**Kick-off: battery pendulum carriage clock**

Our gift and clock retailers want a carriage clock for people who like to watch a pendulum and wheels at work but won't wind a clock. We plan 10,000 a year. It is a brass and glass mantel clock with a folding handle on top, and it runs from a battery.

**What it must do**
- The pendulum and wheels that the owner sees must really keep the time. Both stay in plain view.
- Two hands on a visible dial at least 90 mm across.
- Run for a year on one household cell to IEC 60086. The owner changes it without tools, and a cell put in backwards must do no harm.
- Let the owner correct the rate by at least 3 minutes a day either way.
- Change its rate by no more than 10 seconds a day when the room changes by 10 °C.
- Not jump ahead when a knock sends the pendulum to the end of its travel.

**Where it lives**
- On a mantel or bookshelf: at most 220 mm wide, 145 mm deep and 250 mm high with the handle down.
- The shelf may be 2° out of level in any direction.
- Heated living rooms, dry, with ordinary dust and draughts, which must be kept off the works.

**Handling**
- At most 3 kg. The owner lifts the whole clock by its handle with one hand.
- For carrying, the pendulum must be secured without tools.

**Who makes it**
We are a general light-engineering firm with an assembly room. In house or at regular suppliers we have casting, moulding, machining, gear cutting, grinding, presswork, spinning, wire and tube work, laser cutting, brazing, heat treatment, plating, painting, printing and electronics assembly. Catalogue parts come from the usual trade houses.

---

## What the shelf and the hand ask for

The clock will weigh about 2.6 kg, so the handle lifts 26 N, 13 N at each end. The pendulum weighs only 116 g (1.1 N), so stiffness, friction and clearance matter more than strength.

The feet stand 170 × 107 mm apart, 201 mm from corner to corner, so a 2° slope in the worst direction is 201 × tan 2° = 7.0 mm of height.

## Choices that fix the layout

| Question | Chosen | Alternative | Why it loses |
|---|---|---|---|
| What keeps time | Pendulum kept swinging by a coil, pushing the wheels | Quartz motor with an idle pendulum | Better time, but the visible pendulum would be a dummy |
| Pendulum | 0.667 s period, 110 mm equivalent length | 1 s period | 9,810 / (2π)² = 248 mm, the whole height allowed |
| Magnet carrier | Tube curved about the pivot | Straight bar | Swinging 5.2° each way, its axis shifts by 2.5 mm in all inside the 27 mm long coil, which leaves 0.4 mm of air at best; the curve keeps 1.2 mm |
| Frame behind the works | Clear acrylic, 6 mm | Brass sheet, 2 mm | Stiffer and free of creep, but hides the works from behind |
| Cell | AA | D | About 20 mm more base height, for capacity that a year shouldn't need at the estimated current |

The case has a brass base with the cell and circuit, and a lift-off glass cover. The dial is a ring with a 61.5 mm opening, and the 37 mm movement shows through it from behind. A plain ring would hide the lower 12 mm of the pendulum's 20.5 mm weight, so a window 28 mm wide carries the opening down to 45 mm below the hands' axis, just inside the minute track. The ring behind the dial is cut out 1 mm wider.

## Swings into hours

The train must turn 5,400 swings into one turn of the minute hand: 45 ratchet teeth × 50/10 × 50/10 × 48/10 = 5,400. The hour hand follows through 45/15 × 48/12 = 12.

A pawl on the pendulum pushes the ratchet one tooth on each leftward swing, and a weighted click holds it on the return. The pawl's travel should stay between one and two teeth; I estimate 1.5 to 1.95 over the working swing. The pawl's pin is eccentric by 0.5 mm, so depth is set at assembly.

The three fast arbors run in six jewels. A curved washer, pressing with 1 N, drives the centre arbor and slips when the hands are set, at an estimated 0.8 N mm.

## A pendulum that hangs, swings and can be locked

It hangs on a steel leaf, 0.04 × 4.5 × 6 mm. The rod is ferritic stainless steel, which expands about half as much as brass. A 55 g weight moves on its M3 thread, 4 mm up and 3.5 mm down, and a small spring keeps the thread tight.

The tube holds an arc magnet in one half and a brass counterweight in the other, 7.1 g each. It has 1.3 mm to the coil's sleeve at rest and 1.2 mm at the caps. The sense winding (5,000 turns) switches a transistor that pulses the drive winding (3,000 turns, 830 Ω), whose resistance keeps its current to about 1.6/830 = 1.9 mA on a new cell. The brass sleeve damps large swings.

At 5.2° to either side the weight meets a dial pillar. For carrying, a knurled screw with a coned end lifts the pendulum 0.3 mm off its hook and clamps it to an anvil on the dial's back ring.

## Lifting the base by its cover

Four coned pegs under the cover enter the deck. Two sliding latches fork two of them, at most 13 N each. The handle's 3 mm wire sees at most 13 N × 19 mm / 2.65 mm³ = 93 MPa at its outer bend, which half-hard C260, yielding at about 350 MPa, carries.

## Pieces and processes at 10,000 a year

| Pieces | Material | Process | What it asks of the shape |
|---|---|---|---|
| Decks, roofs, rim, plaque, movement plates, dial back | Brass C260 strip | Blank and pierce; ream bearing holes | One thickness each |
| Panels, bracket, yoke, latches | Brass C260 strip | Blank and bend | Holes clear of bends |
| Front band; bezel | Brass C260 strip | Emboss; draw, then roll over the dial | Sloped relief; generous radius |
| Ratchet wheel | Brass C260 | Teeth and bore in one die stroke | A small land on each tooth |
| Train, centre and minute wheels | Brass C260 | Blank, ream, hob | Rim below the roots |
| Posts, corner blocks, pendulum head | Brass C360 section | Saw, drill, tap; mill the head's hooks | One section throughout |
| Pegs, feet, weight, handle balls and grip, hanger, coil housing, hour wheel, cannon and minute pinions | Brass C360 | Turn; hob the teeth | Bar sizes, thread reliefs |
| Dial pillars, anvil | Brass C260 | Turn, rivet | Ductile spigot |
| Arbors, stud, pawl pin | Steel C45 | Turn; hob and harden train arbors | Seats below the tooth roots |
| Pawl, click, minute hand | Spring steel | Blank from thin strip | Sturdy webs |
| Hour hand | Steel DC01 | Blank, draw collar, slit | Collar springs on its pipe |
| Dial | Brass C260 | Laser engrave and cut, paint | Ticks 0.3 mm deep |
| Rod, handle bows, magnet tube | 430 stainless; brass C260 | Cut and thread; bend | Straight ends on the bows |
| Upright, base frame, bobbin | Acrylic, ABS, PA6 | Injection mould | Draft, cored bosses |
| Contacts, cell clip | Phosphor bronze | Blank and form | Even strip |
| Rating spring; circuit board | 304 stainless; FR4 | Coil; etch, place and solder | Closed ends; copper clear of the screws |

Bought parts are the bevelled glass, tape, jewels, magnet, suspension spring, winding wire, washers, E-clips, rivets, pins, nuts, screws and cell.

## An order that lets the tube through the coil

1. Build the base: under deck, corner blocks, panels, frame with latches and clip, contacts, board, deck.
2. Wind and close the coil, bolt it down on its bracket and solder its leads. Add feet, upright, hanger and lock screw.
3. Pass the curved tube through the coil, then screw its ends to the yoke. Once joined, they couldn't pass the coil. Hook in the suspension spring last.
4. Mount the movement and set the pawl. Add dial and hands.
5. Build the cover, set it on, latch it and fit the cell.

## Check against the brief

| Target | Verdict |
|---|---|
| 220 × 145 × 250 mm | Met: 200 × 131 × 227 mm, handle down |
| 3 kg | Met: 2.6 kg |
| 10,000 a year | Not shown: the processes above suit it, but machine and assembly hours must be worked out; tooling not costed |
| Pendulum and works keep time, in view | Met: they drive the hands; the works show through the dial's opening and the pendulum's weight through the window below it, and its arms and tube swing in view under the dial |
| Dial 90 mm | Met: 110 mm visible |
| A year on one cell | To be tested: 0.2 mA × 8,760 h = 1.75 Ah, within a good alkaline AA; the mean current is an estimate |
| Cell change without tools | Met: the clip swings aside |
| Reversed cell | To be tested with several makes: only the 5.1 mm pip passes the 6 mm gap to the plus contact |
| Correct 3 minutes a day | To be tested: about a minute a turn, with 8 turns up and 7 down from where the weight is drawn |
| 10 s a day for 10 °C | To be tested: ½ × 10 °C × 86,400 s × 10 or 20 millionths = 4.3 s if all steel, 8.6 s if all brass; this pendulum is mixed, and the leaf's stiffness adds a little |
| No jump after a knock | Open: at the banking the pawl's travel is over my limit; see below |
| 2° shelf | Met: 7.0 mm is needed; feet go 3.5 mm in, and 3.6 mm out still leaves over 10 mm in their bosses |
| Dust and draughts | To be tested: the cover encloses the works, but nothing is sealed |
| One-hand lift | Open: the handle's stress is low, but the roof flexes and needs stiffening; see below |
| Pendulum secured without tools | To be tested: a finger screw does it, with the cover off, but the window narrows the dial's back ring from 23 to 11 mm at the lock's anvil, which it must still hold firmly; the ring's bending under the screw's push has to be worked out |

Weak spots still open:

- **Pawl at the banking.** Its travel there is about 2.3 teeth, beyond my own limit of two, because the working swing already takes up to 1.95 and needs its room. The two lower dial pillars stand 20.5 mm from the middle, which leaves the weight just over 1 mm at the 4.4° swing of a new cell. At 21.2 mm the travel would be 2.5 teeth, and I estimate that it would stop only 0.08 mm short of catching a second tooth. As placed, the estimate is 0.2 mm, or 0.15 mm with the weight lowest, and the gap must be tested there. First the pawl's pin should move nearer the leaf, which cuts the travel at every swing: 2 teeth at the banking would still leave 1.3 at the smallest swing. The pawl's new length and angle must be worked out.
- **Acrylic creep.** The pivot may come forward by about 0.7 mm over years, which eats into the coil clearance until the owner levels the clock again. The clearance holds only on a levelled clock. The creep in a heated room must be calculated before release, and the upright ribbed if the tube could touch.
- **Roof.** It is held at its corners and lifted near its middle, so it springs up by about 1 mm or more. A thicker under roof or a stiffening bar isn't in the model yet, and must be sized to keep the panes' top edges covered.

design.py (build123d, millimetres) builds the pieces and their assembly, and ends with product, the parts list, where each made piece names the folder of its shop programs. Its other words: bodies: what moves as one, the first standing still; joins: how the copies of a body hold; joints: a tree, each at 0 in the pose drawn; after: joints that move first; holds_by: the pair that keeps a setting, or hand, or load; lifted: off the floor for this move; stops: copies that meet at the end of a range; couples: gears, screws, belts and cables; followers: pushed along until they touch; springs: their two ends; cables: drawn only; order: each copy with the way it comes from, and how far; show: about six seconds of the product at work; comes_out: pulls right out; flexes: a piece that bends as the hinge; bends: pressed aside as the other moves; yearly: how many are made in a year; spec: the ratings, loads, sizes and flows of such a product. Part 1 of 3:

FILE: design.py
"""Battery pendulum mantel clock in a brass and glass case."""
from functools import cache
from math import acos, asin, atan, atan2, copysign, cos, degrees, hypot, pi, radians, sin, tan

from build123d import *


# Fits and screws
TIGHT, RUN = 0.03, 0.04  # added to a shaft that is pressed in, taken off one that runs
TIGHT_PUNCHED = 0.07  # added to a seat for a punched or drawn hole, which is not reamed
UNDER = 0.02  # taken off a hole that a bought pin or jewel is pressed into
M1_6, M2, M3, M4 = 1.6, 2, 3, 4
PITCH = {M1_6: 0.35, M2: 0.4, M3: 0.5, M4: 0.7}
CLEAR = {M2: 2.2, M3: 3.2}
HEADS = {M2: (3.8, 1.4), M3: (5.5, 2)}  # ISO 1207 cheese heads
SINK, SINK_HOLE, SUNK_HEAD = 4.4, 2.65, (3.8, 0.3)  # countersink for ISO 2009 M2 and ISO 1482 ST2.2; their heads' diameter and rim
TAPPING, PILOT, TAPPING_CLEAR = 2.2, 1.7, 2.4
WASHER_T = {M2: 0.3, M3: 0.5}  # ISO 7089
UNDERCUT = (3.1, 1.6)  # diameter and length at the end of an M4 thread
RIVET_GRIP, WASHER_GAP = 4, 0.8  # latches and cell clip stay where they are set: a 3 mm rivet squeezes a curved washer

# Base; outlines are half width, half depth and the bow of the ends
SHEET = 1.2
UNDER_DECK, DECK = (96.5, 65.5, 3.5), (94.8, 64, 3.5)
SKIRT_X, SKIRT_Y, SKIRT_Z, SKIRT_H = 94.5, 63, 12.5, 25.5
BLOCK = 6
PANEL_T, PANEL_IN, PANEL_GAP = 1, 1.2, 0.2
FLANGE, FLANGE_HOLE, LONG_SCREW_X = 11, 7, 45
BAND_T, BAND_H, BAND_UP, RELIEF, MOTIF, MOTIFS = 0.4, 13, 12, 0.2, 10.4, 17
FOOT_X, FOOT_Y, FOOT_D, FOOT_L, FOOT_SHOULDER = 85, 53.5, 20, 25, 7.5
FRAME_X, FRAME_Y, FRAME_T, FRAME_H, DRAFT = 91, 59.5, 2, 26, 0.6
RIB_T, RIB_H, BOSS_D, BOSS_H, FOOT_BOSS, CLIP_BOSS = 1.6, 12, 5, 9, 8.4, 10.6
CELL_D, CELL_L, CELL_Y, CELL_PLAY = 14.3, 50.3, -25, 0.2  # IEC LR6 (AA)
PIP, CRADLE_L, KEY_X, KEY_GAP = (5.1, 1.2), 14, 23.7, 6  # only the pip passes between the two keys at the plus end
CONTACT_T, CONTACT_W, CONTACT_X, CONTACT_DROP, CONTACT_NOTCH = 0.3, 8, 35, 20, (41, 5.4, 1.4)
CONTACT_PRESS, CONTACT_FREE = 0.3, 4  # the free leaf leans 4 degrees further in, so that it presses on the shortest cell too
CLIP_T, CLIP_W, CLIP_L, CLIP_TAB, CLIP_PRESS = 0.4, 8, 21, 4, 0.2
LATCH_T, LATCH_W, LATCH_L, LATCH_TIP, LATCH_TAIL, LATCH_TAB, LATCH_OPEN, LATCH_GUIDE = 1.2, 8, 24, 3.5, 14, 21, 7, 12
BOARD, BOARD_AT, BOARD_HOLES = (38, 20, 1.6), (32, 0), 31
PADS, PAD_PITCH = {"cell": (-1.8, 6.5), "drive": (-7.5, -6.5), "sense": (2.6, -6.5)}, 3.6  # first of each pair on the board
LEAD_X, LEAD_Y, LEAD_D, LEAD_BUSH = 8, 8, 3.5, 6
UNDER_DECK_Z = SKIRT_Z + SKIRT_H
DECK_TOP = UNDER_DECK_Z + 2 * SHEET
FRAME_Z = UNDER_DECK_Z - PANEL_T
CELL_DROP = FRAME_T + CELL_D / 2
CLIP_AT, CLIP_DROP = (0, CELL_Y - 16), FRAME_T + CELL_D - CLIP_PRESS
FOOT_TRAVEL = FRAME_Z - FRAME_H - FOOT_SHOULDER
PANEL_X, PANEL_Y = SKIRT_X - PANEL_IN, SKIRT_Y - PANEL_IN
RIB_X, RIB_Y, LATCH_Z = PANEL_X - FLANGE_HOLE, PANEL_Y - FLANGE_HOLE, FRAME_Z - FRAME_T
LONG_PANEL, SIDE_PANEL = (2 * (v - BLOCK - PANEL_GAP) for v in (SKIRT_X, SKIRT_Y))

# Cover
RIM, RIM_T, WINDOW = (85.5, 54.5, 2.5), 1.5, (146, 81, 6)
CASE_X, CASE_Y, POST, POST_H = 80, 49, 6.5, 167.5
GROOVE_IN, GROOVE_W, GROOVE_DEEP, POST_HOLE, POST_TAP = 1, 2.6, 2.4, 2.4, 6
PEG_D, PEG_NECK, PEG_TIP, PEG_L, PEG_PLAY, TOMMY = 5.6, 3.2, 1.6, 11, 0.4, 1.5
GLASS_T, BEVEL_W, BEVEL_DROP, TAPE_T = 3, 7, 1, 1
UNDER_ROOF, ROOF = (86.5, 53, 2.5), (85, 51.5, 2.5)
PLAQUE, PLAQUE_Y = (27, 12, 1), -34
BALL_X, BALL_D, BALL_UP, BALL_STEM, SEAT_H = 21.5, 9, 10.4, 11.3, 5.8
WIRE, BOW_X, BOW_R, BOW_TURN, BOW_IN, HANDLE_REACH = 3, 39.5, 9, 10, 6, 17
BEAD_D, BEAD_PITCH, BEADS, COVE_R = 9, 4.7, 8, 0.55
POST_Z = DECK_TOP + RIM_T
UNDER_ROOF_Z = POST_Z + POST_H
ROOF_TOP = UNDER_ROOF_Z + 2 * SHEET
GRIP_L = BEADS * BEAD_PITCH
HANDLE_DROOP = degrees(asin((BALL_UP - BEAD_D / 2) / HANDLE_REACH))

# Dial; places on it are measured from the hands' axis
DIAL_Y, DIAL_Z, DIAL_T, DIAL_D, OPENING = -19, 137.5, 0.8, 114.9, 61.5
TRACK_R, TICK_W, TICK_DEEP, WEDGE_W = (48, 50), 0.5, 0.3, 2.4
BEZEL_D, BEZEL_OPEN, BEZEL_H, BEZEL_T, BEZEL_R = 116.4, 110, 10, 0.6, 1.2
DIAL_BACK_OPEN, BEAD_IN = 68, 0.8
WEIGHT_WINDOW, WEIGHT_WINDOW_UP = (28, 30, 3), -30  # width, height and corner radius; its top lies within the dial's opening
PILLAR_D, PILLAR_TAP, WAIST = 4, 6, (2.5, 12)  # the dial's pillars are waisted where the pendulum passes
LOW_PILLAR, HIGH_PILLAR, STANDOFF = (20.5, -37.5), (5, 50), (15.5, 12)  # the high pair guards the pendulum's head against knocks
HAND_T, HUB_D, MINUTE_ANGLE, HOUR_ANGLE = 0.5, 8.2, 32.5, 154
HOUR_HAND_Y, MINUTE_HAND_Y = -20.4, -22
HOUR_HUB, HOUR_COLLAR, HOUR_SLIT = 5.2, 1.2, 0.6
NUT_D, NUT_L, NUT_TAP, NUT_RECESS = 5.4, 5.6, 3.7, 1.1

# Pendulum; its plane is y = 0, and depths are measured down from the point of flexure
PIVOT_Z, LEAF, LEAF_BLOCK, LEAF_W, LEAF_T, LEAF_HOLE = 193, 6, (1.4, 6.5), 4.5, 0.04, 7
SLIT, PIN, HANGER_D, HANGER_Y, HANGER_TAP, HANGER_SLOT = 1.5, 2, 8, -5, 6.5, (-2.4, 7.4)
HANGER_FLATS, HANGER_IN = 6, 3  # its end is keyed into the upright
HOOK_PIN, HOOK_L = 1.4, 2.5  # the pendulum hooks on, and can rise without loading the leaf
HEAD, HEAD_TOP, HEAD_FOOT, HEAD_TAP = 5, 3.5, 32, 6
ROD_TOP, ROD_FOOT, ROD_THREAD = 27, 112, 39
WEIGHT_D, WEIGHT_H, WEIGHT_TOP, WEIGHT_RISE = (19, 22), 20.5, 78, 4
SPRING_D, SPRING_WIRE, SPRING_FREE, SPRING_SEAT, WEIGHT_RECESS = 4.6, 0.4, 22, 10, 5
YOKE_T, YOKE_W, YOKE_TOP, YOKE_TIP, SPLAY = 2, 9, 102, 143, 17.3
TUBE_R, TUBE_D, TUBE_WALL = 135.5, 8, 0.5
MAGNET_D, COUNTER_D, PLUG_D, PLUG_L = 6, 5.5, 6.8, 5.5  # magnet and counterweight both weigh 7.1 g
LUG_W, LUG_FOOT, LOCK_DOWN, LOCK_HOLE = 8, 112.5, 108.5, 1.8
LOCK_LIFT, LOCK_PUSH = 0.3, 1.1  # the lock's cone lifts the pendulum off its hook and clamps it to the anvil
LOCK_NOSE, LOCK_TIP, LOCK_L, LOCK_TRAVEL, LOCK_HEAD, LOCK_THREAD, LOCK_BOSS = 3, 0.6, 19.6, 4.8, (10, 4), 14.5, (9, 2.5)
SWING = 3.6  # each way; the board's trimmer sets 4.4 on a new cell, which falls to 3.3 on a spent one
WEIGHT_DROP = YOKE_TOP - WEIGHT_TOP - WEIGHT_H
SPRING_L = WEIGHT_DROP + SPRING_SEAT

# Coil and upright
COIL_D, COIL_BORE, COIL_L, CAP_T, SPIGOT = 28, 23, 22, 2.5, 1.5
COIL_FLAT = COIL_D / 2 - 0.4  # the housing's seat on the bracket
SLEEVE_D, SLEEVE_WALL, BARREL_D, CHEEK_T, WINDING_D = 12, 0.4, 14.4, 1.2, (17.4, 21.8)
TAG_CHEEK, TAG_W, TAG_R, TAG_ANGLE, TAG_PITCH, TAG_PIN, TAG_HOLE, TAG_IN = 2.6, 9.2, 13, -55, 2.2, (1, 6.5), 0.99, 4  # the bobbin's terminal block
BRACKET_T, BRACKET_W, BRACKET_H, BRACKET_FOOT, EAR_HOLE = 2, 60, 14.5, 20, (19.5, 9.5)
COIL_SCREW_X, FOOT_SCREW, TONGUE = 5, (12, 28), 21
UPRIGHT_T, UPRIGHT_W, UPRIGHT_TOP = 6, (60, 30), 206
COIL_Z = PIVOT_Z - TUBE_R + 0.3  # halves the tube's sag in the sleeve
BOBBIN_L = COIL_L - 2 * SPIGOT - 0.2
SLEEVE_L, WINDING_L = BOBBIN_L - 0.2, BOBBIN_L - CHEEK_T - TAG_CHEEK
UPRIGHT_Y = COIL_FLAT + BRACKET_T
UPRIGHT_Z = DECK_TOP + 2 * BRACKET_T + 0.2
BACK_Y = UPRIGHT_Y + UPRIGHT_T

# Movement: 45 x 50/10 x 50/10 x 48/10 = 5400 full swings an hour; 45/15 x 48/12 = 12
PLATE_T, PLATE_D, PLATE_UP, PLATE_Y, GAP = 1, 37, 11.8, -4.5, 9
SHAKE = 0.1  # end play at each shoulder
PLATE_PILLARS, TENON = [(s * 13.6, up) for s in (-1, 1) for up in (3.8, 17.3)], 3
HORN, HORN_R, LOBE, LOBE_R, TONGUE_W = (7.2, 26.9), 2.1, (6.2, 18), 4, 4.4
RATCHET_UP, RATCHET_TEETH, RATCHET_R, RATCHET_GAP, RATCHET_LAND = 20.6, 45, 7.5, 60, 0.4  # gap and land in degrees
PAWL_DOWN, PAWL_ON, CLICK_ON, ARM_TIP = 21.5, 144.6, 84, (-6.5, 23)
ECCENTRIC, PAWL_BODY, PAWL_PIPE = 0.5, 5, (3.2, 5)  # turning the pawl's pin on its screw sets the pawl's depth
WHEEL_T, SPOKES, SPOKE_W, PINION_L, SHIFT, FIRST_LEAN = 1, 5, 0.9, 1.8, 0.3, 24
TRAIN, CENTRE, CANNON, HOUR = (0.3, 10, 50), (0.4, 10, 48), (0.3, 15, 45), (0.3, 12, 48)  # module, pinion, wheel
BACKLASH = (0.02, 0.07)  # off the pinion's and the wheel's teeth
SEAT, ARBOR_D, JEWEL = 2, 1.4, (2, 0.8, 0.8)  # jewel: outside, hole, thickness
ARM_SEAT, DETENT_FLAT, CLICK_T = 1.5, 0.6, 0.6  # one flat keys both the click and its arm
DETENT_PIVOT, STUD_D, CLIP_GROOVE, GROOVE_L, ECLIP_T = 1, 1.5, 1.2, 0.5, 0.3  # DIN 6799 size 1.2; the groove is 0.5 wide for 0.34
CENTRE_D, CANNON_SEAT, PIPE_D, FLATS = 3, 2.5, 3.5, 1.65
RATCHET_AT, STAGE, CLUTCH_GAP, COLLAR = 6.6, 1.4, 0.6, (7, 1.5)  # heights over the back plate
ARM_AT, ARM_T = RATCHET_AT + WHEEL_T + 0.6, 0.6  # the click's arm lies well in front of the pawl
CANNON_AT, CANNON_L, HOUR_WHEEL_T = GAP + PLATE_T + 0.2, 1.4, 0.8
CENTRE_AT, CLICK_AT, PAWL_PIPE_AT = RATCHET_AT - 3 * STAGE, RATCHET_AT + (WHEEL_T - CLICK_T) / 2, RATCHET_AT - 3
HOUR_AT = CANNON_AT + CANNON_L + SHAKE
MINUTE_AT = CANNON_AT + (CANNON_L - WHEEL_T) / 2
TOOTH = 360 / RATCHET_TEETH
RATCHET_ROOT = RATCHET_R * sin(radians(RATCHET_GAP - TOOTH + RATCHET_LAND)) / sin(radians(RATCHET_GAP))


def polar(r, angle, about=(0, 0)):
    return about[0] + r * cos(radians(angle)), about[1] + r * sin(radians(angle))


def bearing(a, b):
    return degrees(atan2(b[1] - a[1], b[0] - a[0]))


def apart(mesh):
    return mesh[0] * (mesh[1] + mesh[2]) / 2


def both(x, y):
    return [(-x, y), (x, y)]


def corners(x, y):
    return [(-x, -y), (x, -y), (x, y), (-x, y)]


RATCHET = (0, RATCHET_UP)
FIRST = polar(apart(TRAIN), -90 - FIRST_LEAN, RATCHET)
SECOND = polar(apart(CENTRE), bearing((0, 0), FIRST) - degrees(acos(
    (hypot(*FIRST) ** 2 + apart(CENTRE) ** 2 - apart(TRAIN) ** 2) / (2 * hypot(*FIRST) * apart(CENTRE)))))
STUD = (0, apart(CANNON))
JEWELS = [RATCHET, FIRST, SECOND]
PAWL_AT = polar(-ECCENTRIC, PAWL_ON, (0, PIVOT_Z - PAWL_DOWN - DIAL_Z))
DIAL_PILLARS = both(*LOW_PILLAR) + both(*HIGH_PILLAR)
POST_SCREWS = corners(CASE_X - POST_HOLE, CASE_Y - POST_HOLE)
FEET = corners(FOOT_X, FOOT_Y)
BLOCKS = corners(SKIRT_X - BLOCK / 2, SKIRT_Y - BLOCK / 2)
FRAME_SCREWS = corners(LONG_SCREW_X, RIB_Y) + both(RIB_X, 0)
LATCHES = [(s * (CASE_X - POST_HOLE), s * (CASE_Y - POST_HOLE - LATCH_L)) for s in (-1, 1)]
BOARD_SCREWS = [(BOARD_AT[0] + s * BOARD_HOLES / 2, BOARD_AT[1]) for s in (-1, 1)]
PILLAR_SCREWS = [(x, DIAL_Z + up) for x, up in both(*STANDOFF) + DIAL_PILLARS]
HANGER_Z, HANGER_END = PIVOT_Z + LEAF_HOLE, UPRIGHT_Y + HANGER_IN
UPRIGHT_SCREWS = [*both(EAR_HOLE[0], DECK_TOP + EAR_HOLE[1]), (0, HANGER_Z)]
LOCK_Z, LUG_Y = PIVOT_Z - LOCK_DOWN + LOCK_LIFT, YOKE_W / 2 + 2 * YOKE_T
DIAL_RIVETS = [*DIAL_PILLARS, (0, LOCK_Z - DIAL_Z)]
UP = (Align.CENTER, Align.CENTER, Align.MIN)
DOWN = (Align.CENTER, Align.CENTER, Align.MAX)

# Pushed too hard, the weight banks on the waists of the two lower dial pillars
CONE = atan((WEIGHT_D[1] - WEIGHT_D[0]) / 2 / WEIGHT_H)
BANK_AT = (LOW_PILLAR[0], PIVOT_Z - DIAL_Z - LOW_PILLAR[1])
BANKING = degrees(atan2(*BANK_AT) - CONE - asin(
    (WEIGHT_D[0] / 2 * cos(CONE) - WEIGHT_TOP * sin(CONE) + WAIST[0] / 2) / hypot(*BANK_AT)))


def stepped(start, *steps, edge=0.1):
    """Turned outline, (diameter, z) upward, from (diameter, z at its end) steps; outer corners are chamfered."""
    sizes, outline = [0, *(d for d, _ in steps), 0], []
    for k, (d, end) in enumerate(steps):
        below, above = (min(edge, (d - other) / 4) for other in (sizes[k], sizes[k + 2]))
        outline += [(d - 2 * below, start), (d, start + below)] if below > 0.04 else [(d, start)]
        outline += [(d, end - above), (d - 2 * above, end)] if above > 0.04 else [(d, end)]
        start = end
    return outline


def arbor_outline(wheel_at, mesh, stock=0):
    """Pivots, pinion blank, and the wheel's seat in front of it."""
    pivot = JEWEL[1] - RUN + stock
    return stepped(-JEWEL[2], (pivot, SHAKE), (ARBOR_D, wheel_at - PINION_L), (tip_d(mesh), wheel_at),
                   (SEAT + TIGHT + stock, wheel_at + WHEEL_T + 0.2), (ARBOR_D, GAP - SHAKE), (pivot, GAP + JEWEL[2]))


def tip_d(mesh, wheel=False):
    return mesh[0] * (mesh[2] + 2 - 2 * SHIFT if wheel else mesh[1] + 2 + 2 * SHIFT)


def clip_end(z):
    """Groove for an E-clip that lies on z, and the end beyond it."""
    return (STUD_D, z), (CLIP_GROOVE, z + GROOVE_L), (STUD_D, z + GROOVE_L + 0.9)


def rivet_end(z):
    """A spigot that is riveted flush into a countersink of the dial back."""
    return [(SINK_HOLE, z), (SINK_HOLE, z + SHEET - (SINK - SINK_HOLE) / 2), (SINK, z + SHEET)]


# Turned outlines; a third number is the radius of the arc that ends there
BALL_NECK = 4.6
HAND_AT = PLATE_Y - MINUTE_HAND_Y
ARBOR_END, ARBOR_THREAD = HAND_AT + HAND_T + 3, 2.1
LOCK_AT = LUG_Y - LOCK_PUSH - (SINK - LOCK_TIP) / 2 + LOCK_L + LOCK_TRAVEL
DIAL_BACK_Y = DIAL_Y + DIAL_T + SHEET
PEG_GROOVE = (LATCH_Z - DECK_TOP - LATCH_T - 0.2, LATCH_Z - DECK_TOP + 0.2)
PEG_OUTLINE = [(PEG_TIP, -PEG_L), (PEG_D, PEG_GROOVE[0] - 0.8), (PEG_D, PEG_GROOVE[0]), (PEG_NECK, PEG_GROOVE[0]), (PEG_NECK, PEG_GROOVE[1]),
               (PEG_D, PEG_GROOVE[1]), (PEG_D, 0), (M2, 0), (M2, POST_TAP - 0.3), (M2 - 0.6, POST_TAP)]
FOOT_OUTLINE = [(4, 0), (8, 2.5), (FOOT_D - 0.6, 2.5), (FOOT_D, 2.8), (FOOT_D, 4.2), (FOOT_D - 0.6, 4.5), (8, 4.5),
                *stepped(4.5, (8, FOOT_SHOULDER), (UNDERCUT[0], FOOT_SHOULDER + UNDERCUT[1]), (M4, FOOT_L), edge=0.4)[2:]]
SEAT_OUTLINE = [(14.2, 0), (14.2, 0.3), (10.4, 3.6), (10.4, SEAT_H - 0.2), (10, SEAT_H)]
BALL_OUTLINE = [(M3 - 0.6, SEAT_H - BALL_UP - BALL_STEM), (M3, SEAT_H - BALL_UP - BALL_STEM + 0.3), (M3, SEAT_H - BALL_UP),
                (BALL_NECK, SEAT_H - BALL_UP), (BALL_NECK, -(BALL_D ** 2 - BALL_NECK ** 2) ** 0.5 / 2),
                (BALL_D, 0, BALL_D / 2), (0, BALL_D / 2, BALL_D / 2)]
BEAD_R = BEAD_PITCH / 2
BEAD_FLANK = asin(BEAD_R / (BEAD_R + COVE_R))
BEAD_JOIN = BEAD_D - 2 * BEAD_R * (1 - cos(BEAD_FLANK))
BEAD_ROOT = BEAD_JOIN - 2 * COVE_R * (1 - cos(BEAD_FLANK))
GRIP_OUTLINE = [(BEAD_ROOT, 0)] + [(d, (k + 0.5) * BEAD_PITCH + along, r) for k in range(BEADS) for d, along, r in (
    (BEAD_JOIN, -BEAD_R * sin(BEAD_FLANK), -COVE_R), (BEAD_JOIN, BEAD_R * sin(BEAD_FLANK), BEAD_R), (BEAD_ROOT, BEAD_R, -COVE_R))]
WEIGHT_OUTLINE = [(WEIGHT_D[1] - 0.4, 0), (WEIGHT_D[1] - 0.03, 0.2), (WEIGHT_D[0] + 0.05, WEIGHT_H - 0.3), (WEIGHT_D[0] - 0.6, WEIGHT_H)]
NUT_OUTLINE = [(NUT_D - 0.2, 0), (NUT_D, 0.1), (NUT_D, NUT_L - 1.2), (0.8, NUT_L)]
HANGER_OUTLINE = stepped(0, (HANGER_D, HANGER_END - HANGER_Y), edge=0.4)
DIAL_PILLAR_OUTLINE = stepped(0, (PILLAR_D, UPRIGHT_Y - DIAL_BACK_Y))
ANVIL_OUTLINE = stepped(0, (PILLAR_D, -LUG_Y - LOCK_PUSH - DIAL_BACK_Y))
STANDOFF_OUTLINE = stepped(0, (PILLAR_D, UPRIGHT_Y - PLATE_Y - PLATE_T))
PLATE_PILLAR_OUTLINE = stepped(0.2 - PLATE_T, (TENON - RUN, 0), (PILLAR_D, GAP), (TENON - RUN, GAP + PLATE_T - 0.2))
HOUSING_OUTLINE = stepped(-COIL_L / 2, (COIL_D, COIL_L / 2))
CAP_OUTLINE = stepped(-SPIGOT, (COIL_BORE + 0.07, 0), (COIL_D - 0.4, CAP_T), edge=0.3)
PLUG_OUTLINE = [(PLUG_D, 0), (PLUG_D, PLUG_L - 0.4), (PLUG_D - 0.8, PLUG_L)]

LOCK_OUTLINE = [*stepped(-LOCK_HEAD[1], (LOCK_HEAD[0], 0), UNDERCUT, (M4, LOCK_THREAD), (LOCK_NOSE, LOCK_L))[:-2],
                (LOCK_NOSE, LOCK_L - (LOCK_NOSE - LOCK_TIP) / 2), (LOCK_TIP, LOCK_L)]
ARBORS = {"Ratchet arbor": (RATCHET_AT, TRAIN), "First arbor": (RATCHET_AT - STAGE, TRAIN), "Second arbor": (RATCHET_AT - 2 * STAGE, CENTRE)}
DETENT_ARBOR_OUTLINE = stepped(-PLATE_T, (DETENT_PIVOT, SHAKE), (2.6, CLICK_AT), (SEAT + TIGHT_PUNCHED, ARM_AT),
                               (ARM_SEAT + TIGHT_PUNCHED, GAP - SHAKE), (DETENT_PIVOT, GAP + PLATE_T + 0.3), edge=0.05)

CENTRE_ARBOR_OUTLINE = stepped(
    -PLATE_T, (SEAT - RUN, SHAKE), (CANNON_SEAT + TIGHT, CENTRE_AT - CLUTCH_GAP), (CENTRE_D - RUN, CENTRE_AT + WHEEL_T),
    (4, GAP - SHAKE), (CENTRE_D - RUN, CANNON_AT), (CANNON_SEAT + TIGHT, CANNON_AT + CANNON_L),
    (CANNON_SEAT - RUN, HAND_AT + HAND_T - 0.1), (M1_6, ARBOR_END))
COLLAR_OUTLINE = stepped(0, (COLLAR[0], COLLAR[1]))
CANNON_OUTLINE = stepped(0, (tip_d(CANNON), CANNON_L))
MINUTE_PINION_OUTLINE = stepped(0, (CANNON_SEAT + TIGHT, WHEEL_T), (tip_d(HOUR), WHEEL_T + CANNON_L))
HOUR_WHEEL_OUTLINE = stepped(0, (tip_d(HOUR, True), HOUR_WHEEL_T), (4.6, PLATE_Y - HOUR_HAND_Y - HOUR_COLLAR - HOUR_AT),
                             (PIPE_D + TIGHT_PUNCHED, HAND_AT - HOUR_AT - 2 * SHAKE))
STUD_CLIP = MINUTE_AT + WHEEL_T + CANNON_L + SHAKE
STUD_OUTLINE = stepped(GAP, (SEAT + TIGHT, GAP + PLATE_T), (3, MINUTE_AT), *clip_end(STUD_CLIP))
PAWL_CLIP = PAWL_PIPE_AT + PAWL_PIPE[1] + SHAKE / 2
PAWL_PIN_OUTLINE = stepped(PLATE_Y + HEAD / 2, (PAWL_BODY, PAWL_PIPE_AT), *clip_end(PAWL_CLIP))
PAWL_PIPE_OUTLINE = stepped(PAWL_PIPE_AT, (PAWL_PIPE[0], RATCHET_AT), (CANNON_SEAT + TIGHT, PAWL_PIPE_AT + PAWL_PIPE[1]))

# Middle lines of the folded strips
PANEL_FOLD = [(PANEL_T / 2, -SKIRT_H), (PANEL_T / 2, -PANEL_T / 2), (FLANGE, -PANEL_T / 2)]
BRACKET_FOLD = [(BRACKET_T / 2, COIL_Z - DECK_TOP + 5), (BRACKET_T / 2, BRACKET_T / 2), (BRACKET_FOOT, BRACKET_T / 2)]
ARM_OUT = YOKE_T / 2 / cos(radians(SPLAY))
YOKE_KNEE = ((YOKE_TOP + YOKE_T / 2) * tan(radians(SPLAY)) + ARM_OUT, -YOKE_TOP - YOKE_T / 2)
YOKE_END = polar(YOKE_T / 2, SPLAY, polar(YOKE_TIP, SPLAY - 90))
YOKE_FOLD = [(-YOKE_END[0], YOKE_END[1]), (-YOKE_KNEE[0], YOKE_KNEE[1]), YOKE_KNEE, YOKE_END]
LUG_FOLD = [(s * (LUG_Y - YOKE_T / 2), -z) for s, z in ((-1, LUG_FOOT), (-1, -YOKE_KNEE[1]), (1, -YOKE_KNEE[1]), (1, LUG_FOOT))]
LATCH_FOLD = [(-LATCH_TAIL, -LATCH_TAB), (-LATCH_TAIL, -LATCH_T / 2), (LATCH_L + LATCH_TIP, -LATCH_T / 2)]
CLIP_FOLD = [(-CLIP_L, -CLIP_TAB), (-CLIP_L, -CLIP_T / 2), (CLIP_W / 2, -CLIP_T / 2)]
CREST = CELL_L / 2 - CONTACT_PRESS + 0.05
CONTACT_FOLD = [(CONTACT_NOTCH[0], -CONTACT_DROP - CONTACT_T / 2), (CONTACT_X - 5.5, -CONTACT_DROP - CONTACT_T / 2), (CREST, -CELL_DROP), (CREST + 1.5, 4 - CELL_DROP)]
CONTACT_TAPER = [(CONTACT_W / 2, 4 - CONTACT_DROP), (KEY_GAP / 2 - 0.3, -CELL_DROP - 2)]  # half width and height; the tip stands between the keys


def turned(outline):
    with BuildPart() as piece:
        with BuildSketch(Plane.XZ):
            with BuildLine():
                points = [(0, outline[0][1]), *outline, (0, outline[-1][1]), (0, outline[0][1])]
                for a, b in zip(points, points[1:]):
                    ends = (a[0] / 2, a[1]), (b[0] / 2, b[1])
                    if len(b) == 3:
                        RadiusArc(*ends, -b[2])
                    elif ends[0] != ends[1]:
                        Line(*ends)
            make_face()
        revolve(axis=Axis.Z)
    return piece.part


def bored(outline, *holes):
    """A turned piece with holes on its axis: (diameter,) goes through, (diameter, from, to) is blind."""
    with BuildPart() as piece:
        add(turned(outline))
        for d, *span in holes:
            low, high = sorted(span) or (outline[0][1], outline[-1][1])
            with Locations((0, 0, low)):
                Cylinder(d / 2, high - low, align=UP, mode=Mode.SUBTRACT)
    return piece.part


def folded(middle, thickness, radius, width):
    """A strip along y, folded to a middle line in the xz plane."""
    with BuildPart() as strip:
        with BuildSketch(Plane.XZ):
            with BuildLine():
                FilletPolyline(*middle, radius=radius + thickness / 2)
            trace(line_width=thickness)
        extrude(amount=width / 2, both=True)
    return strip.part


def bowed_plate(outline, thickness, holes=(), sunk=(), window=None):
    """A case plate with bowed ends; holes are (diameter, places), sunk are countersunk for M2."""
    x, y, bow = outline
    with BuildPart() as plate:
        with BuildSketch() as sketch:
            with BuildLine():
                Line((-x, -y), (x, -y))
                ThreePointArc((x, -y), (x + bow, 0), (x, y))
                Line((x, y), (-x, y))
                ThreePointArc((-x, y), (-x - bow, 0), (-x, -y))
            make_face()
            fillet(sketch.vertices(), 0.8)
            if window:
                RectangleRounded(*window, mode=Mode.SUBTRACT)
            for d, places in holes:
                with Locations(*places):
                    Circle(d / 2, mode=Mode.SUBTRACT)
        extrude(amount=thickness)
        for x, y in sunk:
            with Locations((x, y, thickness)):
                CounterSinkHole(SINK_HOLE / 2, SINK / 2, counter_sink_angle=90)
    return plate.part


@cache
def toothed(mesh, wheel=False):
    """Involute teeth of 20 degrees, one of them on +x; pinions are shifted out, wheels in."""
    module, teeth, shift = mesh[0], mesh[1 + wheel], -SHIFT if wheel else SHIFT
    pitch, tip, alpha = module * teeth / 2, tip_d(mesh, wheel) / 2, radians(20)
    base, root = pitch * cos(alpha), tip - 2.25 * module
    thick = module * (pi / 2 + 2 * shift * tan(alpha)) - BACKLASH[wheel]
    radii = (max(base, root), (max(base, root) + tip) / 2, tip)
    half = [degrees(thick / 2 / pitch + tan(alpha) - alpha - tan(acos(base / r)) + acos(base / r)) for r in radii]
    with BuildLine() as tooth:
        for side in (-1, 1):
            ThreePointArc(*(polar(r, side * h) for r, h in zip(radii, half)))
            if base > root:
                Line(polar(root, side * half[0]), polar(base, side * half[0]))
        Line(polar(tip, -half[2]), polar(tip, half[2]))
        Line(polar(root, half[0]), polar(root, 360 / teeth - half[0]))
    return Face(Wire([Rot(0, 0, 360 * k / teeth) * edge for k in range(teeth) for edge in tooth.edges()]))


def hobbed(blank, mesh, low, high, wheel=False):
    with BuildPart() as piece:
        add(blank)
        with BuildSketch(Plane.XY.offset(low)):
            Circle(tip_d(mesh, wheel))
            add(toothed(mesh, wheel), mode=Mode.SUBTRACT)
        extrude(amount=high - low, mode=Mode.SUBTRACT)
    return piece.part


def crossings(rim, hub):
    """The windows between a wheel's spokes."""
    with BuildSketch() as windows:
        Circle(rim)
        Circle(hub, mode=Mode.SUBTRACT)
        with PolarLocations(rim / 2, SPOKES):
            Rectangle(1.2 * rim, SPOKE_W, mode=Mode.SUBTRACT)
        fillet(windows.vertices(), 0.5)
    return windows.sketch


def wheel(mesh, bore, hub=None):
    with BuildPart() as piece:
        with BuildSketch():
            add(toothed(mesh, True))
            Circle(bore / 2, mode=Mode.SUBTRACT)
            if hub:
                add(crossings(tip_d(mesh, True) / 2 - 2.25 * mesh[0] - 1, hub), mode=Mode.SUBTRACT)
        extrude(amount=WHEEL_T)
    return piece.part


# Base

def make_under_deck():
    return bowed_plate(UNDER_DECK, SHEET, DECK_HOLES, BLOCKS + FRAME_SCREWS)


DECK_HOLES = [(PEG_D + PEG_PLAY, POST_SCREWS), (CLEAR[M3], both(*FOOT_SCREW)), (LEAD_BUSH + 0.4, [(LEAD_X, LEAD_Y)])]


def make_deck():
    return bowed_plate(DECK, SHEET, DECK_HOLES)


def make_corner_block():
    with BuildPart() as block:
        Box(BLOCK, BLOCK, SKIRT_H, align=DOWN)
        Hole(M2 / 2, POST_TAP)
    return block.part


def mitres(length):  # where two flanges meet
    return [[(3, s * length / 2), (FLANGE, s * (length / 2 + 3 - FLANGE)), (FLANGE, s * length / 2)][::s] for s in (-1, 1)]


def panel(length, screws):
    with BuildPart() as piece:
        add(folded(PANEL_FOLD, PANEL_T, PANEL_T, length))
        with BuildSketch():
            for mitre in mitres(length):
                Polygon(*mitre, align=None)
        extrude(amount=PANEL_T, both=True, mode=Mode.SUBTRACT)
        with Locations(*[(FLANGE_HOLE, y, 0) for y in screws]):
            Hole(TAPPING_CLEAR / 2)
    return piece.part


def make_long_panel():
    return panel(LONG_PANEL, (-LONG_SCREW_X, LONG_SCREW_X))


def make_side_panel():  # plain, like the back panel
    return panel(SIDE_PANEL, (0,))


def band_relief():
    """The raised arches, diamonds, links and borders of the band, standing on z = 0."""
    edge = BAND_H / 2 - 1.2
    with BuildPart() as border:
        with BuildSketch():
            Rectangle(LONG_PANEL - 0.6, 0.8)
        extrude(amount=RELIEF, taper=45)
    with BuildPart() as motif:
        with BuildSketch():
            with Locations((0, -edge - 0.6), (0, edge + 0.6)):
                for radius, mode in ((4.9, Mode.ADD), (3.8, Mode.SUBTRACT), (3, Mode.ADD), (1.9, Mode.SUBTRACT)):
                    Circle(radius, mode=mode)
            Rectangle(MOTIF, 2 * edge, mode=Mode.INTERSECT)
            Rectangle(3.4, 1.2)
        extrude(amount=RELIEF, taper=45)
    with BuildPart() as diamond:
        with BuildSketch():
            RegularPolygon(2.9, 4)
            RegularPolygon(1.5, 4, mode=Mode.SUBTRACT)
            Circle(0.5)
        extrude(amount=RELIEF, taper=45)
    return [*(Pos(0, s * (edge + 0.5)) * border.part for s in (-1, 1)),
            *(Pos((k - (MOTIFS - 1) / 2) * MOTIF, 0) * motif.part for k in range(MOTIFS)),
            *(Pos((k - (MOTIFS - 2) / 2) * MOTIF, 0) * solid for k in range(MOTIFS - 1) for solid in diamond.solids())]


def make_band():
    relief = band_relief()
    with BuildPart() as band:
        Box(LONG_PANEL, BAND_H, BAND_T, align=UP)
        add([Pos(0, 0, BAND_T) * shape for shape in relief])
        add(relief, mode=Mode.SUBTRACT)
    return band.part


def cored(d, depth):
    """A core pin that narrows upward by the draft."""
    return turned([(d, 0), (d - 2 * depth * tan(radians(DRAFT)), depth)])


def clip_well():
    """Cores out the cell clip's boss from above, down to the floor that its rivet grips."""
    return Pos(*CLIP_AT) * Rot(180, 0, 0) * cored(CLIP_BOSS - 2 * RIB_T, CLIP_DROP + CLIP_T + WASHER_GAP - RIVET_GRIP)


def make_base_frame(tapped=True):
    bosses = [(FRAME_SCREWS, FRAME_T + RIB_H), (BOARD_SCREWS, BOSS_H), (both(CONTACT_X, CELL_Y), CONTACT_DROP)]
    below = Plane.XY.offset(-FRAME_T)
    with BuildPart() as frame:
        with BuildSketch() as plate:
            Rectangle(2 * FRAME_X, 2 * FRAME_Y)
            with Locations(*BLOCKS):
                Rectangle(BLOCK + 0.6, BLOCK + 0.6, mode=Mode.SUBTRACT)
            fillet(plate.vertices(), 1)
        extrude(amount=-FRAME_T)
        with BuildSketch(below):
            with Locations(*both(RIB_X, 0)):
                Rectangle(RIB_T, 2 * RIB_Y)
            with Locations((0, -RIB_Y), (0, RIB_Y)):
                Rectangle(2 * RIB_X, RIB_T)
            with Locations((0, 18)):
                Rectangle(120, RIB_T)
            with Locations(*both(60, 0)):
                Rectangle(RIB_T, 2 * RIB_Y)
            with Locations((0, CELL_Y)):  # a short cradle leaves both ends of the cell to the fingers
                with GridLocations(0, CELL_D + 2 * CELL_PLAY + RIB_T, 1, 2):
                    Rectangle(CRADLE_L, RIB_T)
            with Locations(*[(KEY_X + RIB_T / 2, CELL_Y + s * (KEY_GAP + BOSS_D) / 2) for s in (-1, 1)]):
                Rectangle(RIB_T, BOSS_D)
        extrude(amount=-RIB_H, taper=DRAFT)
        for length, drop in ((CONTACT_NOTCH[0] - CONTACT_X - 1, CONTACT_DROP - 1), (CONTACT_NOTCH[1] / 2 - 0.2, CONTACT_DROP + 1)):  # ribs that key the contacts
            with BuildSketch(below):
                with Locations(*both(CONTACT_NOTCH[0] - length / 2, CELL_Y)):
                    Rectangle(length, RIB_T)
            extrude(amount=FRAME_T - drop, taper=DRAFT)
        with BuildSketch(below):  # guides of the latches
            with Locations(*[(x, y + copysign(LATCH_L / 2, y)) for x, y in LATCHES]):
                with GridLocations(LATCH_W + PEG_PLAY + RIB_T, 0, 2, 1):
                    Rectangle(RIB_T, LATCH_GUIDE)
        extrude(amount=-FRAME_T, taper=DRAFT)
        with BuildSketch(below):  # plus and minus
            with Locations(*both(CRADLE_L + 2, CELL_Y + CELL_D)):
                Rectangle(6, 1.2)
            with Locations((CRADLE_L + 2, CELL_Y + CELL_D)):
                Rectangle(1.2, 6)
        extrude(amount=-0.5)
        for places, d, drop in [(FEET, FOOT_BOSS, FRAME_H), ([CLIP_AT], CLIP_BOSS, CLIP_DROP), *((p, BOSS_D, h) for p, h in bosses)]:
            with Locations(*[(x, y, -FRAME_T) for x, y in places]):
                Cone(d / 2 - (drop - FRAME_T) * tan(radians(DRAFT)), d / 2, drop - FRAME_T, align=DOWN)
        with Locations(*[(x, y, -FRAME_H) for x, y in FEET]):
            add(cored(M4 - 0.4, FRAME_H), mode=Mode.SUBTRACT)
            if tapped:
                Hole(M4 / 2)
        for places, drop in bosses:
            depth = drop if drop < CONTACT_DROP else BOSS_H
            with Locations(*[(x, y, -drop) for x, y in places]):
                add(cored(PILOT + depth * tan(radians(DRAFT)), depth), mode=Mode.SUBTRACT)
        with Locations(*[Pos(x, y) * Rot(180, 0, 0) for x, y in both(CONTACT_X, CELL_Y)]):
            add(cored(BOSS_D / 2, CONTACT_DROP - BOSS_H - 1.2), mode=Mode.SUBTRACT)
        add(clip_well(), mode=Mode.SUBTRACT)
        with Locations((LEAD_X, LEAD_Y, 0)):  # bush that takes the leads through the decks
            Cone(LEAD_BUSH / 2, LEAD_BUSH / 2 - 0.1, 4, align=UP)
        for d, places in ((LEAD_D, [(LEAD_X, LEAD_Y)]), (9, both(*FOOT_SCREW)), (PEG_D + 2 * PEG_PLAY, POST_SCREWS), (CLEAR[M3], [*LATCHES, CLIP_AT])):
            with Locations(*places):
                Hole(d / 2)
    return frame.part


def make_foot():  # the knurl on its rim is drawn plain
    return turned(FOOT_OUTLINE)


def make_contact():
    with BuildPart() as contact:
        add(folded(CONTACT_FOLD, CONTACT_T, 2 * CONTACT_T, CONTACT_W))
        with BuildSketch(Plane.YZ):
            Polygon(*blade([(CONTACT_W / 2, -FRAME_H), *CONTACT_TAPER, (CONTACT_TAPER[1][0], 0)]), align=None)
        extrude(amount=CONTACT_NOTCH[0], mode=Mode.INTERSECT)
        with Locations((CONTACT_X, 0, 0)):
            Hole(TAPPING_CLEAR / 2)
        with Locations((CONTACT_NOTCH[0], 0, -CONTACT_DROP)):
            Box(*CONTACT_NOTCH[1:], 2, mode=Mode.SUBTRACT)
    return contact.part


def make_cell_clip():  # swings aside by its tab
    with BuildPart() as clip:
        add(folded(CLIP_FOLD, CLIP_T, 2 * CLIP_T, CLIP_W))
        Hole(CLEAR[M3] / 2)
    return clip.part


def latch_slots():
    """The rivet's slot, which ends the travel both ways, and the flared fork for the peg's neck."""
    with BuildSketch() as slots:
        with Locations((LATCH_OPEN / 2, 0)):
            SlotOverall(LATCH_OPEN + M3, CLEAR[M3])
        with Locations((LATCH_L + LATCH_TIP, 0)):
            SlotCenterToCenter(2 * LATCH_TIP, PEG_NECK + PEG_PLAY)
            RegularPolygon(PEG_NECK / 2 + 1, 4)
    return slots.sketch


def make_latch():  # a bolt under the base frame that forks a peg of the cover; a fingertip reaches its tab
    with BuildPart() as latch:
        add(folded(LATCH_FOLD, LATCH_T, LATCH_T, LATCH_W))
        extrude(latch_slots(), LATCH_T, both=True, mode=Mode.SUBTRACT)
    return latch.part


def make_board():
    with BuildPart() as board:
        Box(*BOARD, align=UP)
        with Locations(*both(BOARD_HOLES / 2, 0)):
            Hole(TAPPING_CLEAR / 2)
    return board.part


# Cover

def make_rim():
    return bowed_plate(RIM, RIM_T, [(CLEAR[M2], POST_SCREWS)], window=WINDOW)


def make_peg():  # screws the rim to a post, finds its hole in the deck, and takes a latch in its groove
    with BuildPart() as peg:
        add(turned(PEG_OUTLINE))
        with Locations(Pos(0, 0, PEG_GROOVE[1] / 2) * Rot(0, 90, 0)):
            Hole(TOMMY / 2)
    return peg.part


def post_section():
    """About the screw's axis; the grooves open toward +x and +y."""
    with BuildSketch() as section:
        with Locations((-POST_HOLE, -POST_HOLE)):
            Rectangle(POST, POST, align=Align.MIN)
        with Locations((POST - GROOVE_DEEP - POST_HOLE, GROOVE_IN - POST_HOLE)):
            Rectangle(GROOVE_DEEP, GROOVE_W, align=Align.MIN, mode=Mode.SUBTRACT)
        with Locations((GROOVE_IN - POST_HOLE, POST - GROOVE_DEEP - POST_HOLE)):
            Rectangle(GROOVE_W, GROOVE_DEEP, align=Align.MIN, mode=Mode.SUBTRACT)
    return section.sketch


def make_post():
    with BuildPart() as post:
        extrude(post_section(), POST_H)
        with Locations((0, 0, 0), (0, 0, POST_H - POST_TAP)):
            Cylinder(M2 / 2, POST_TAP, align=UP, mode=Mode.SUBTRACT)
    return post.part


def opening(half, less=0):
    return 2 * (half - POST + GROOVE_DEEP - less), POST_H - 2 * less


def pane(half):
    with BuildPart() as glass:
        with BuildSketch():
            Rectangle(*opening(half, TAPE_T))
        extrude(amount=GLASS_T - BEVEL_DROP)
        extrude(glass.faces().sort_by(Axis.Z)[-1], BEVEL_DROP, taper=degrees(atan(BEVEL_W / BEVEL_DROP)))
    return glass.part


def make_wide_pane():
    return pane(CASE_X)


def make_side_pane():
    return pane(CASE_Y)


def edge_tape(half):  # beds the pane all round
    with BuildPart() as tape:
        with BuildSketch():
            Rectangle(*opening(half))
            Rectangle(*opening(half, TAPE_T), mode=Mode.SUBTRACT)
        extrude(amount=GLASS_T - BEVEL_DROP)
    return tape.part

def make_wide_tape():
    return edge_tape(CASE_X)


def make_side_tape():
    return edge_tape(CASE_Y)


def make_under_roof():
    return bowed_plate(UNDER_ROOF, SHEET, [(CLEAR[M3], both(BALL_X, 0))], POST_SCREWS)


def make_roof():
    return bowed_plate(ROOF, SHEET, [(CLEAR[M3], both(BALL_X, 0))])


def make_plaque():
    with BuildPart() as plaque:
        with BuildSketch():
            RectangleRounded(*PLAQUE[:2], 1)
        extrude(amount=PLAQUE[2])
    return plaque.part


def make_ball_seat():
    return bored(SEAT_OUTLINE, (CLEAR[M3],))

def make_ball():
    with BuildPart() as ball:
        add(turned(BALL_OUTLINE))
        with Locations(Plane.YZ.offset(BALL_D / 2)):  # the bow's bearing
            Hole(CLEAR[M3] / 2, BOW_IN)
    return ball.part


def make_grip():
    return bored(GRIP_OUTLINE, (WIRE + 0.05, 0, BOW_IN + 1), (WIRE + 0.05, GRIP_L - BOW_IN - 1, GRIP_L))


# The bow leaves the ball along +x, turns through more than half a circle, and turns back into the grip's line
BOW_SLOPE = (2 * BOW_R * cos(radians(BOW_TURN)) - HANDLE_REACH) / sin(radians(BOW_TURN))
BOW_START = BALL_X + BALL_D / 2 - BOW_IN + 0.5
BOW_FEEDS = (BOW_X - BOW_R - BOW_START, BOW_SLOPE,
             BOW_X - BOW_R - 2 * BOW_R * sin(radians(BOW_TURN)) - BOW_SLOPE * cos(radians(BOW_TURN)) - GRIP_L / 2 + BOW_IN)


def wire_path(start, heading, *moves):
    """A bent wire in the xy plane; a move is a straight length or (angle to the left, radius)."""
    at, way = Vector(*start), Vector(*polar(1, heading))
    with BuildLine() as path:
        for move in moves:
            edge = JernArc(at, way, move[1], move[0]) if isinstance(move, tuple) else Line(at, at + way * move)
            at, way = edge @ 1, edge % 1
    return path.wire()


def swept(path, d, bore=0):
    with BuildPart() as piece:
        with BuildSketch(Plane(path @ 0, z_dir=path % 0)):
            Circle(d / 2)
            if bore:
                Circle(bore / 2, mode=Mode.SUBTRACT)
        sweep(path=path)
    return piece.part


BOW_PATH = ((BOW_START, 0), 0, BOW_FEEDS[0], (180 + BOW_TURN, BOW_R), BOW_FEEDS[1], (-BOW_TURN, BOW_R), BOW_FEEDS[2])


def make_bow():
    return swept(wire_path(*BOW_PATH), WIRE)


# Upright, coil and dial

def make_bracket():
    with BuildPart() as bracket:
        add(folded(BRACKET_FOLD, BRACKET_T, BRACKET_T, BRACKET_W))
        with Locations(*[(0, s * (BRACKET_W + TONGUE) / 4, BRACKET_H) for s in (-1, 1)]):
            Box(4 * BRACKET_T, (BRACKET_W - TONGUE) / 2, BRACKET_H, align=UP, mode=Mode.SUBTRACT)
        with Locations(Plane.YZ.offset(BRACKET_T)):
            with Locations(*both(*EAR_HOLE)):
                Hole(CLEAR[M3] / 2)
            with Locations(*both(COIL_SCREW_X, COIL_Z - DECK_TOP)):
                CounterSinkHole(SINK_HOLE / 2, SINK / 2, BRACKET_T, counter_sink_angle=90)
        with Locations(*[(FOOT_SCREW[1] - COIL_FLAT, s * FOOT_SCREW[0], 0) for s in (-1, 1)]):
            Hole(CLEAR[M3] / 2)
    return bracket.part


def hanger_pocket():
    with BuildPart() as pocket:
        with BuildSketch():
            with Locations((0, HANGER_Z)):
                Circle(HANGER_D / 2 + 0.08)
                Rectangle(HANGER_FLATS + 0.16, 2 * HANGER_D, mode=Mode.INTERSECT)
        extrude(amount=-HANGER_IN, taper=1)
    return pocket.part


def make_upright(tapped=True):
    """Its y is the clock's z, and its front face is z = 0. The wide hole lets a driver through to the pawl's screw."""
    with BuildPart() as upright:
        with BuildSketch() as outline:
            Polygon(*both(UPRIGHT_W[0] / 2, UPRIGHT_Z), *both(UPRIGHT_W[1] / 2, UPRIGHT_TOP)[::-1], align=None)
            fillet(outline.vertices(), 1.5)
        extrude(amount=-UPRIGHT_T, taper=1)
        for d, places in ((CLEAR[M2], PILLAR_SCREWS), (CLEAR[M3], UPRIGHT_SCREWS), (HEADS[M2][0] + 1, [(0, PIVOT_Z - PAWL_DOWN)])):
            with Locations(*[(x, y, -UPRIGHT_T) for x, y in places]):
                add(cored(d + 0.2, UPRIGHT_T), mode=Mode.SUBTRACT)
        add(hanger_pocket(), mode=Mode.SUBTRACT)
        with Locations((0, LOCK_Z, -UPRIGHT_T - LOCK_BOSS[1])):  # boss for the lock screw
            Cone(LOCK_BOSS[0] / 2 - 0.1, LOCK_BOSS[0] / 2, LOCK_BOSS[1], align=UP)
            add(cored(M4 - 0.7, UPRIGHT_T + LOCK_BOSS[1]), mode=Mode.SUBTRACT)
            if tapped:
                Hole(M4 / 2)
    return upright.part


NOTCH_W, NOTCH_AT = TAG_W + 0.2, BOBBIN_L / 2 - TAG_CHEEK
TAGS = [Pos(TAG_R - TAG_IN, (k - 1.5) * TAG_PITCH, BOBBIN_L - 1.1) * Rot(0, 90, 0) for k in range(4)]


def make_coil_housing():
    """Its z is the clock's x; the screws come from +x, and below them a notch keys the bobbin's terminal block."""
    with BuildPart() as housing:
        add(bored(HOUSING_OUTLINE, (COIL_BORE,)))
        split(bisect_by=Plane.YZ.offset(COIL_FLAT), keep=Keep.BOTTOM)
        with Locations(*[Pos(COIL_FLAT, 0, s * COIL_SCREW_X) * Rot(0, 90, 0) for s in (-1, 1)]):
            Hole(M2 / 2, 3)
        with Locations(Rot(0, 0, TAG_ANGLE) * Pos(COIL_D / 2, 0, NOTCH_AT)):
            Box(COIL_D / 2, NOTCH_W, COIL_L, align=UP, mode=Mode.SUBTRACT)
    return housing.part


def make_coil_cap():
    return bored(CAP_OUTLINE, (SLEEVE_D - 2 * SLEEVE_WALL,))


def ring(outside, inside, length):
    with BuildPart() as piece:
        with BuildSketch():
            Circle(outside / 2)
            Circle(inside / 2, mode=Mode.SUBTRACT)
        extrude(amount=length)
    return piece.part


def make_sleeve():
    return ring(SLEEVE_D, SLEEVE_D - 2 * SLEEVE_WALL, SLEEVE_L)


def bobbin_bore():
    return turned([(SLEEVE_D + 0.2, 0), (SLEEVE_D + 0.55, BOBBIN_L)])


def make_bobbin():  # the cheeks and the bore have draft
    rim = COIL_BORE - 0.3
    with BuildPart() as bobbin:
        add(turned([(BARREL_D - 1.6, 0), (rim, 0.1), (rim, CHEEK_T - 0.1), (BARREL_D, CHEEK_T), (BARREL_D, BOBBIN_L - TAG_CHEEK),
                    (rim, BOBBIN_L - TAG_CHEEK + 0.1), (rim, BOBBIN_L - 0.1), (BARREL_D - 1.6, BOBBIN_L)]))
        with Locations((TAG_R - TAG_IN / 2, 0, BOBBIN_L - TAG_CHEEK / 2)):
            Box(TAG_IN, TAG_W, TAG_CHEEK - 0.2)
        with BuildSketch(Plane.YZ.offset(TAG_R)):  # channel that takes the windings' ends to the pins
            with Locations((0, BOBBIN_L - TAG_CHEEK + 0.2)):
                Rectangle(1.1, 1.2)
        extrude(amount=BARREL_D / 2 - TAG_R, taper=0.6, mode=Mode.SUBTRACT)
        with Locations(*TAGS):
            Cylinder(TAG_HOLE / 2, TAG_IN, align=UP, mode=Mode.SUBTRACT)
        add(bobbin_bore(), mode=Mode.SUBTRACT)
    return bobbin.part


def make_drive_winding():
    return ring(WINDING_D[0], BARREL_D, WINDING_L)


def make_sense_winding():
    return ring(WINDING_D[1], WINDING_D[0], WINDING_L)


def weight_window(more=0):
    """Carries the dial's opening down in front of the pendulum's weight."""
    width, high, corner = WEIGHT_WINDOW
    with BuildPart() as window:
        with BuildSketch():
            with Locations((0, WEIGHT_WINDOW_UP)):
                RectangleRounded(width + 2 * more, high + 2 * more, corner + more)
        extrude(amount=2 * SHEET, both=True)
    return window.part


def make_dial():
    """Its face is z = 0. The minute track is engraved, with a wedge at each hour."""
    with BuildPart() as dial:
        add(Pos(0, 0, -DIAL_T) * ring(DIAL_D, OPENING, DIAL_T))
        with BuildSketch():
            Circle(TRACK_R[1] + TICK_W / 2)
            Circle(TRACK_R[0] - TICK_W / 2, mode=Mode.SUBTRACT)
            with BuildSketch(mode=Mode.SUBTRACT):
                Circle(TRACK_R[1] - TICK_W / 2)
                Circle(TRACK_R[0] + TICK_W / 2, mode=Mode.SUBTRACT)
                with PolarLocations(sum(TRACK_R) / 2, 60):
                    Rectangle(TRACK_R[1] - TRACK_R[0], TICK_W, mode=Mode.SUBTRACT)
                with PolarLocations(0, 12):
                    Polygon((TRACK_R[0] - 0.2, 0), (TRACK_R[1], -WEDGE_W / 2), (TRACK_R[1], WEDGE_W / 2), align=None, mode=Mode.SUBTRACT)
        extrude(amount=-TICK_DEEP, mode=Mode.SUBTRACT)
        add(weight_window(), mode=Mode.SUBTRACT)
    return dial.part


def make_dial_back():
    with BuildPart() as back:
        add(ring(DIAL_D, DIAL_BACK_OPEN, SHEET))
        add(weight_window(1), mode=Mode.SUBTRACT)
        with Locations(*[(x, up, SHEET) for x, up in DIAL_RIVETS]):
            CounterSinkHole(SINK_HOLE / 2, SINK / 2, counter_sink_angle=90)
    return back.part


def bezel(bead, longer=0):
    """The lip lies on z = 0, and the wall runs back toward -z."""
    wall, behind = (BEZEL_D - BEZEL_T) / 2, -DIAL_T - SHEET
    groove = [(wall, behind + 0.1), (wall - bead, behind - 1.1), (wall, behind - 2.3)] if bead else []
    with BuildPart() as piece:
        with BuildSketch(Plane.XZ):
            with BuildLine() as middle:
                Polyline((BEZEL_OPEN / 2, BEZEL_T / 2), (wall, BEZEL_T / 2), *groove, (wall, BEZEL_T - BEZEL_H - longer))
                fillet(middle.vertices().group_by(Axis.Y)[-1].sort_by(Axis.X)[-1], BEZEL_R + BEZEL_T / 2)
                if bead:
                    fillet([v for v in middle.vertices() if any(abs(v.Y - z) < 1e-6 for _, z in groove)], BEZEL_T)
            trace(line_width=BEZEL_T)
        revolve(axis=Axis.Z)
    return piece.part


def make_bezel():  # a bead is rolled in behind the dial back
    return bezel(BEAD_IN)


def make_dial_pillar(end=rivet_end):
    with BuildPart() as pillar:
        add(bored(DIAL_PILLAR_OUTLINE + end(DIAL_PILLAR_OUTLINE[-1][1]), (M2, 0, PILLAR_TAP)))
        add(Pos(0, 0, UPRIGHT_Y - WAIST[1] / 2) * ring(2 * PILLAR_D, *WAIST), mode=Mode.SUBTRACT)
    return pillar.part


def make_lock_anvil(end=rivet_end):
    return turned(ANVIL_OUTLINE + end(ANVIL_OUTLINE[-1][1]))


def make_standoff():
    end = STANDOFF_OUTLINE[-1][1]
    return bored(STANDOFF_OUTLINE, (M2, 0, PILLAR_TAP), (M2, end - PILLAR_TAP, end))


def make_lock_screw():  # the head is knurled; its cone finds the countersink in the yoke's rear lug
    return turned(LOCK_OUTLINE)
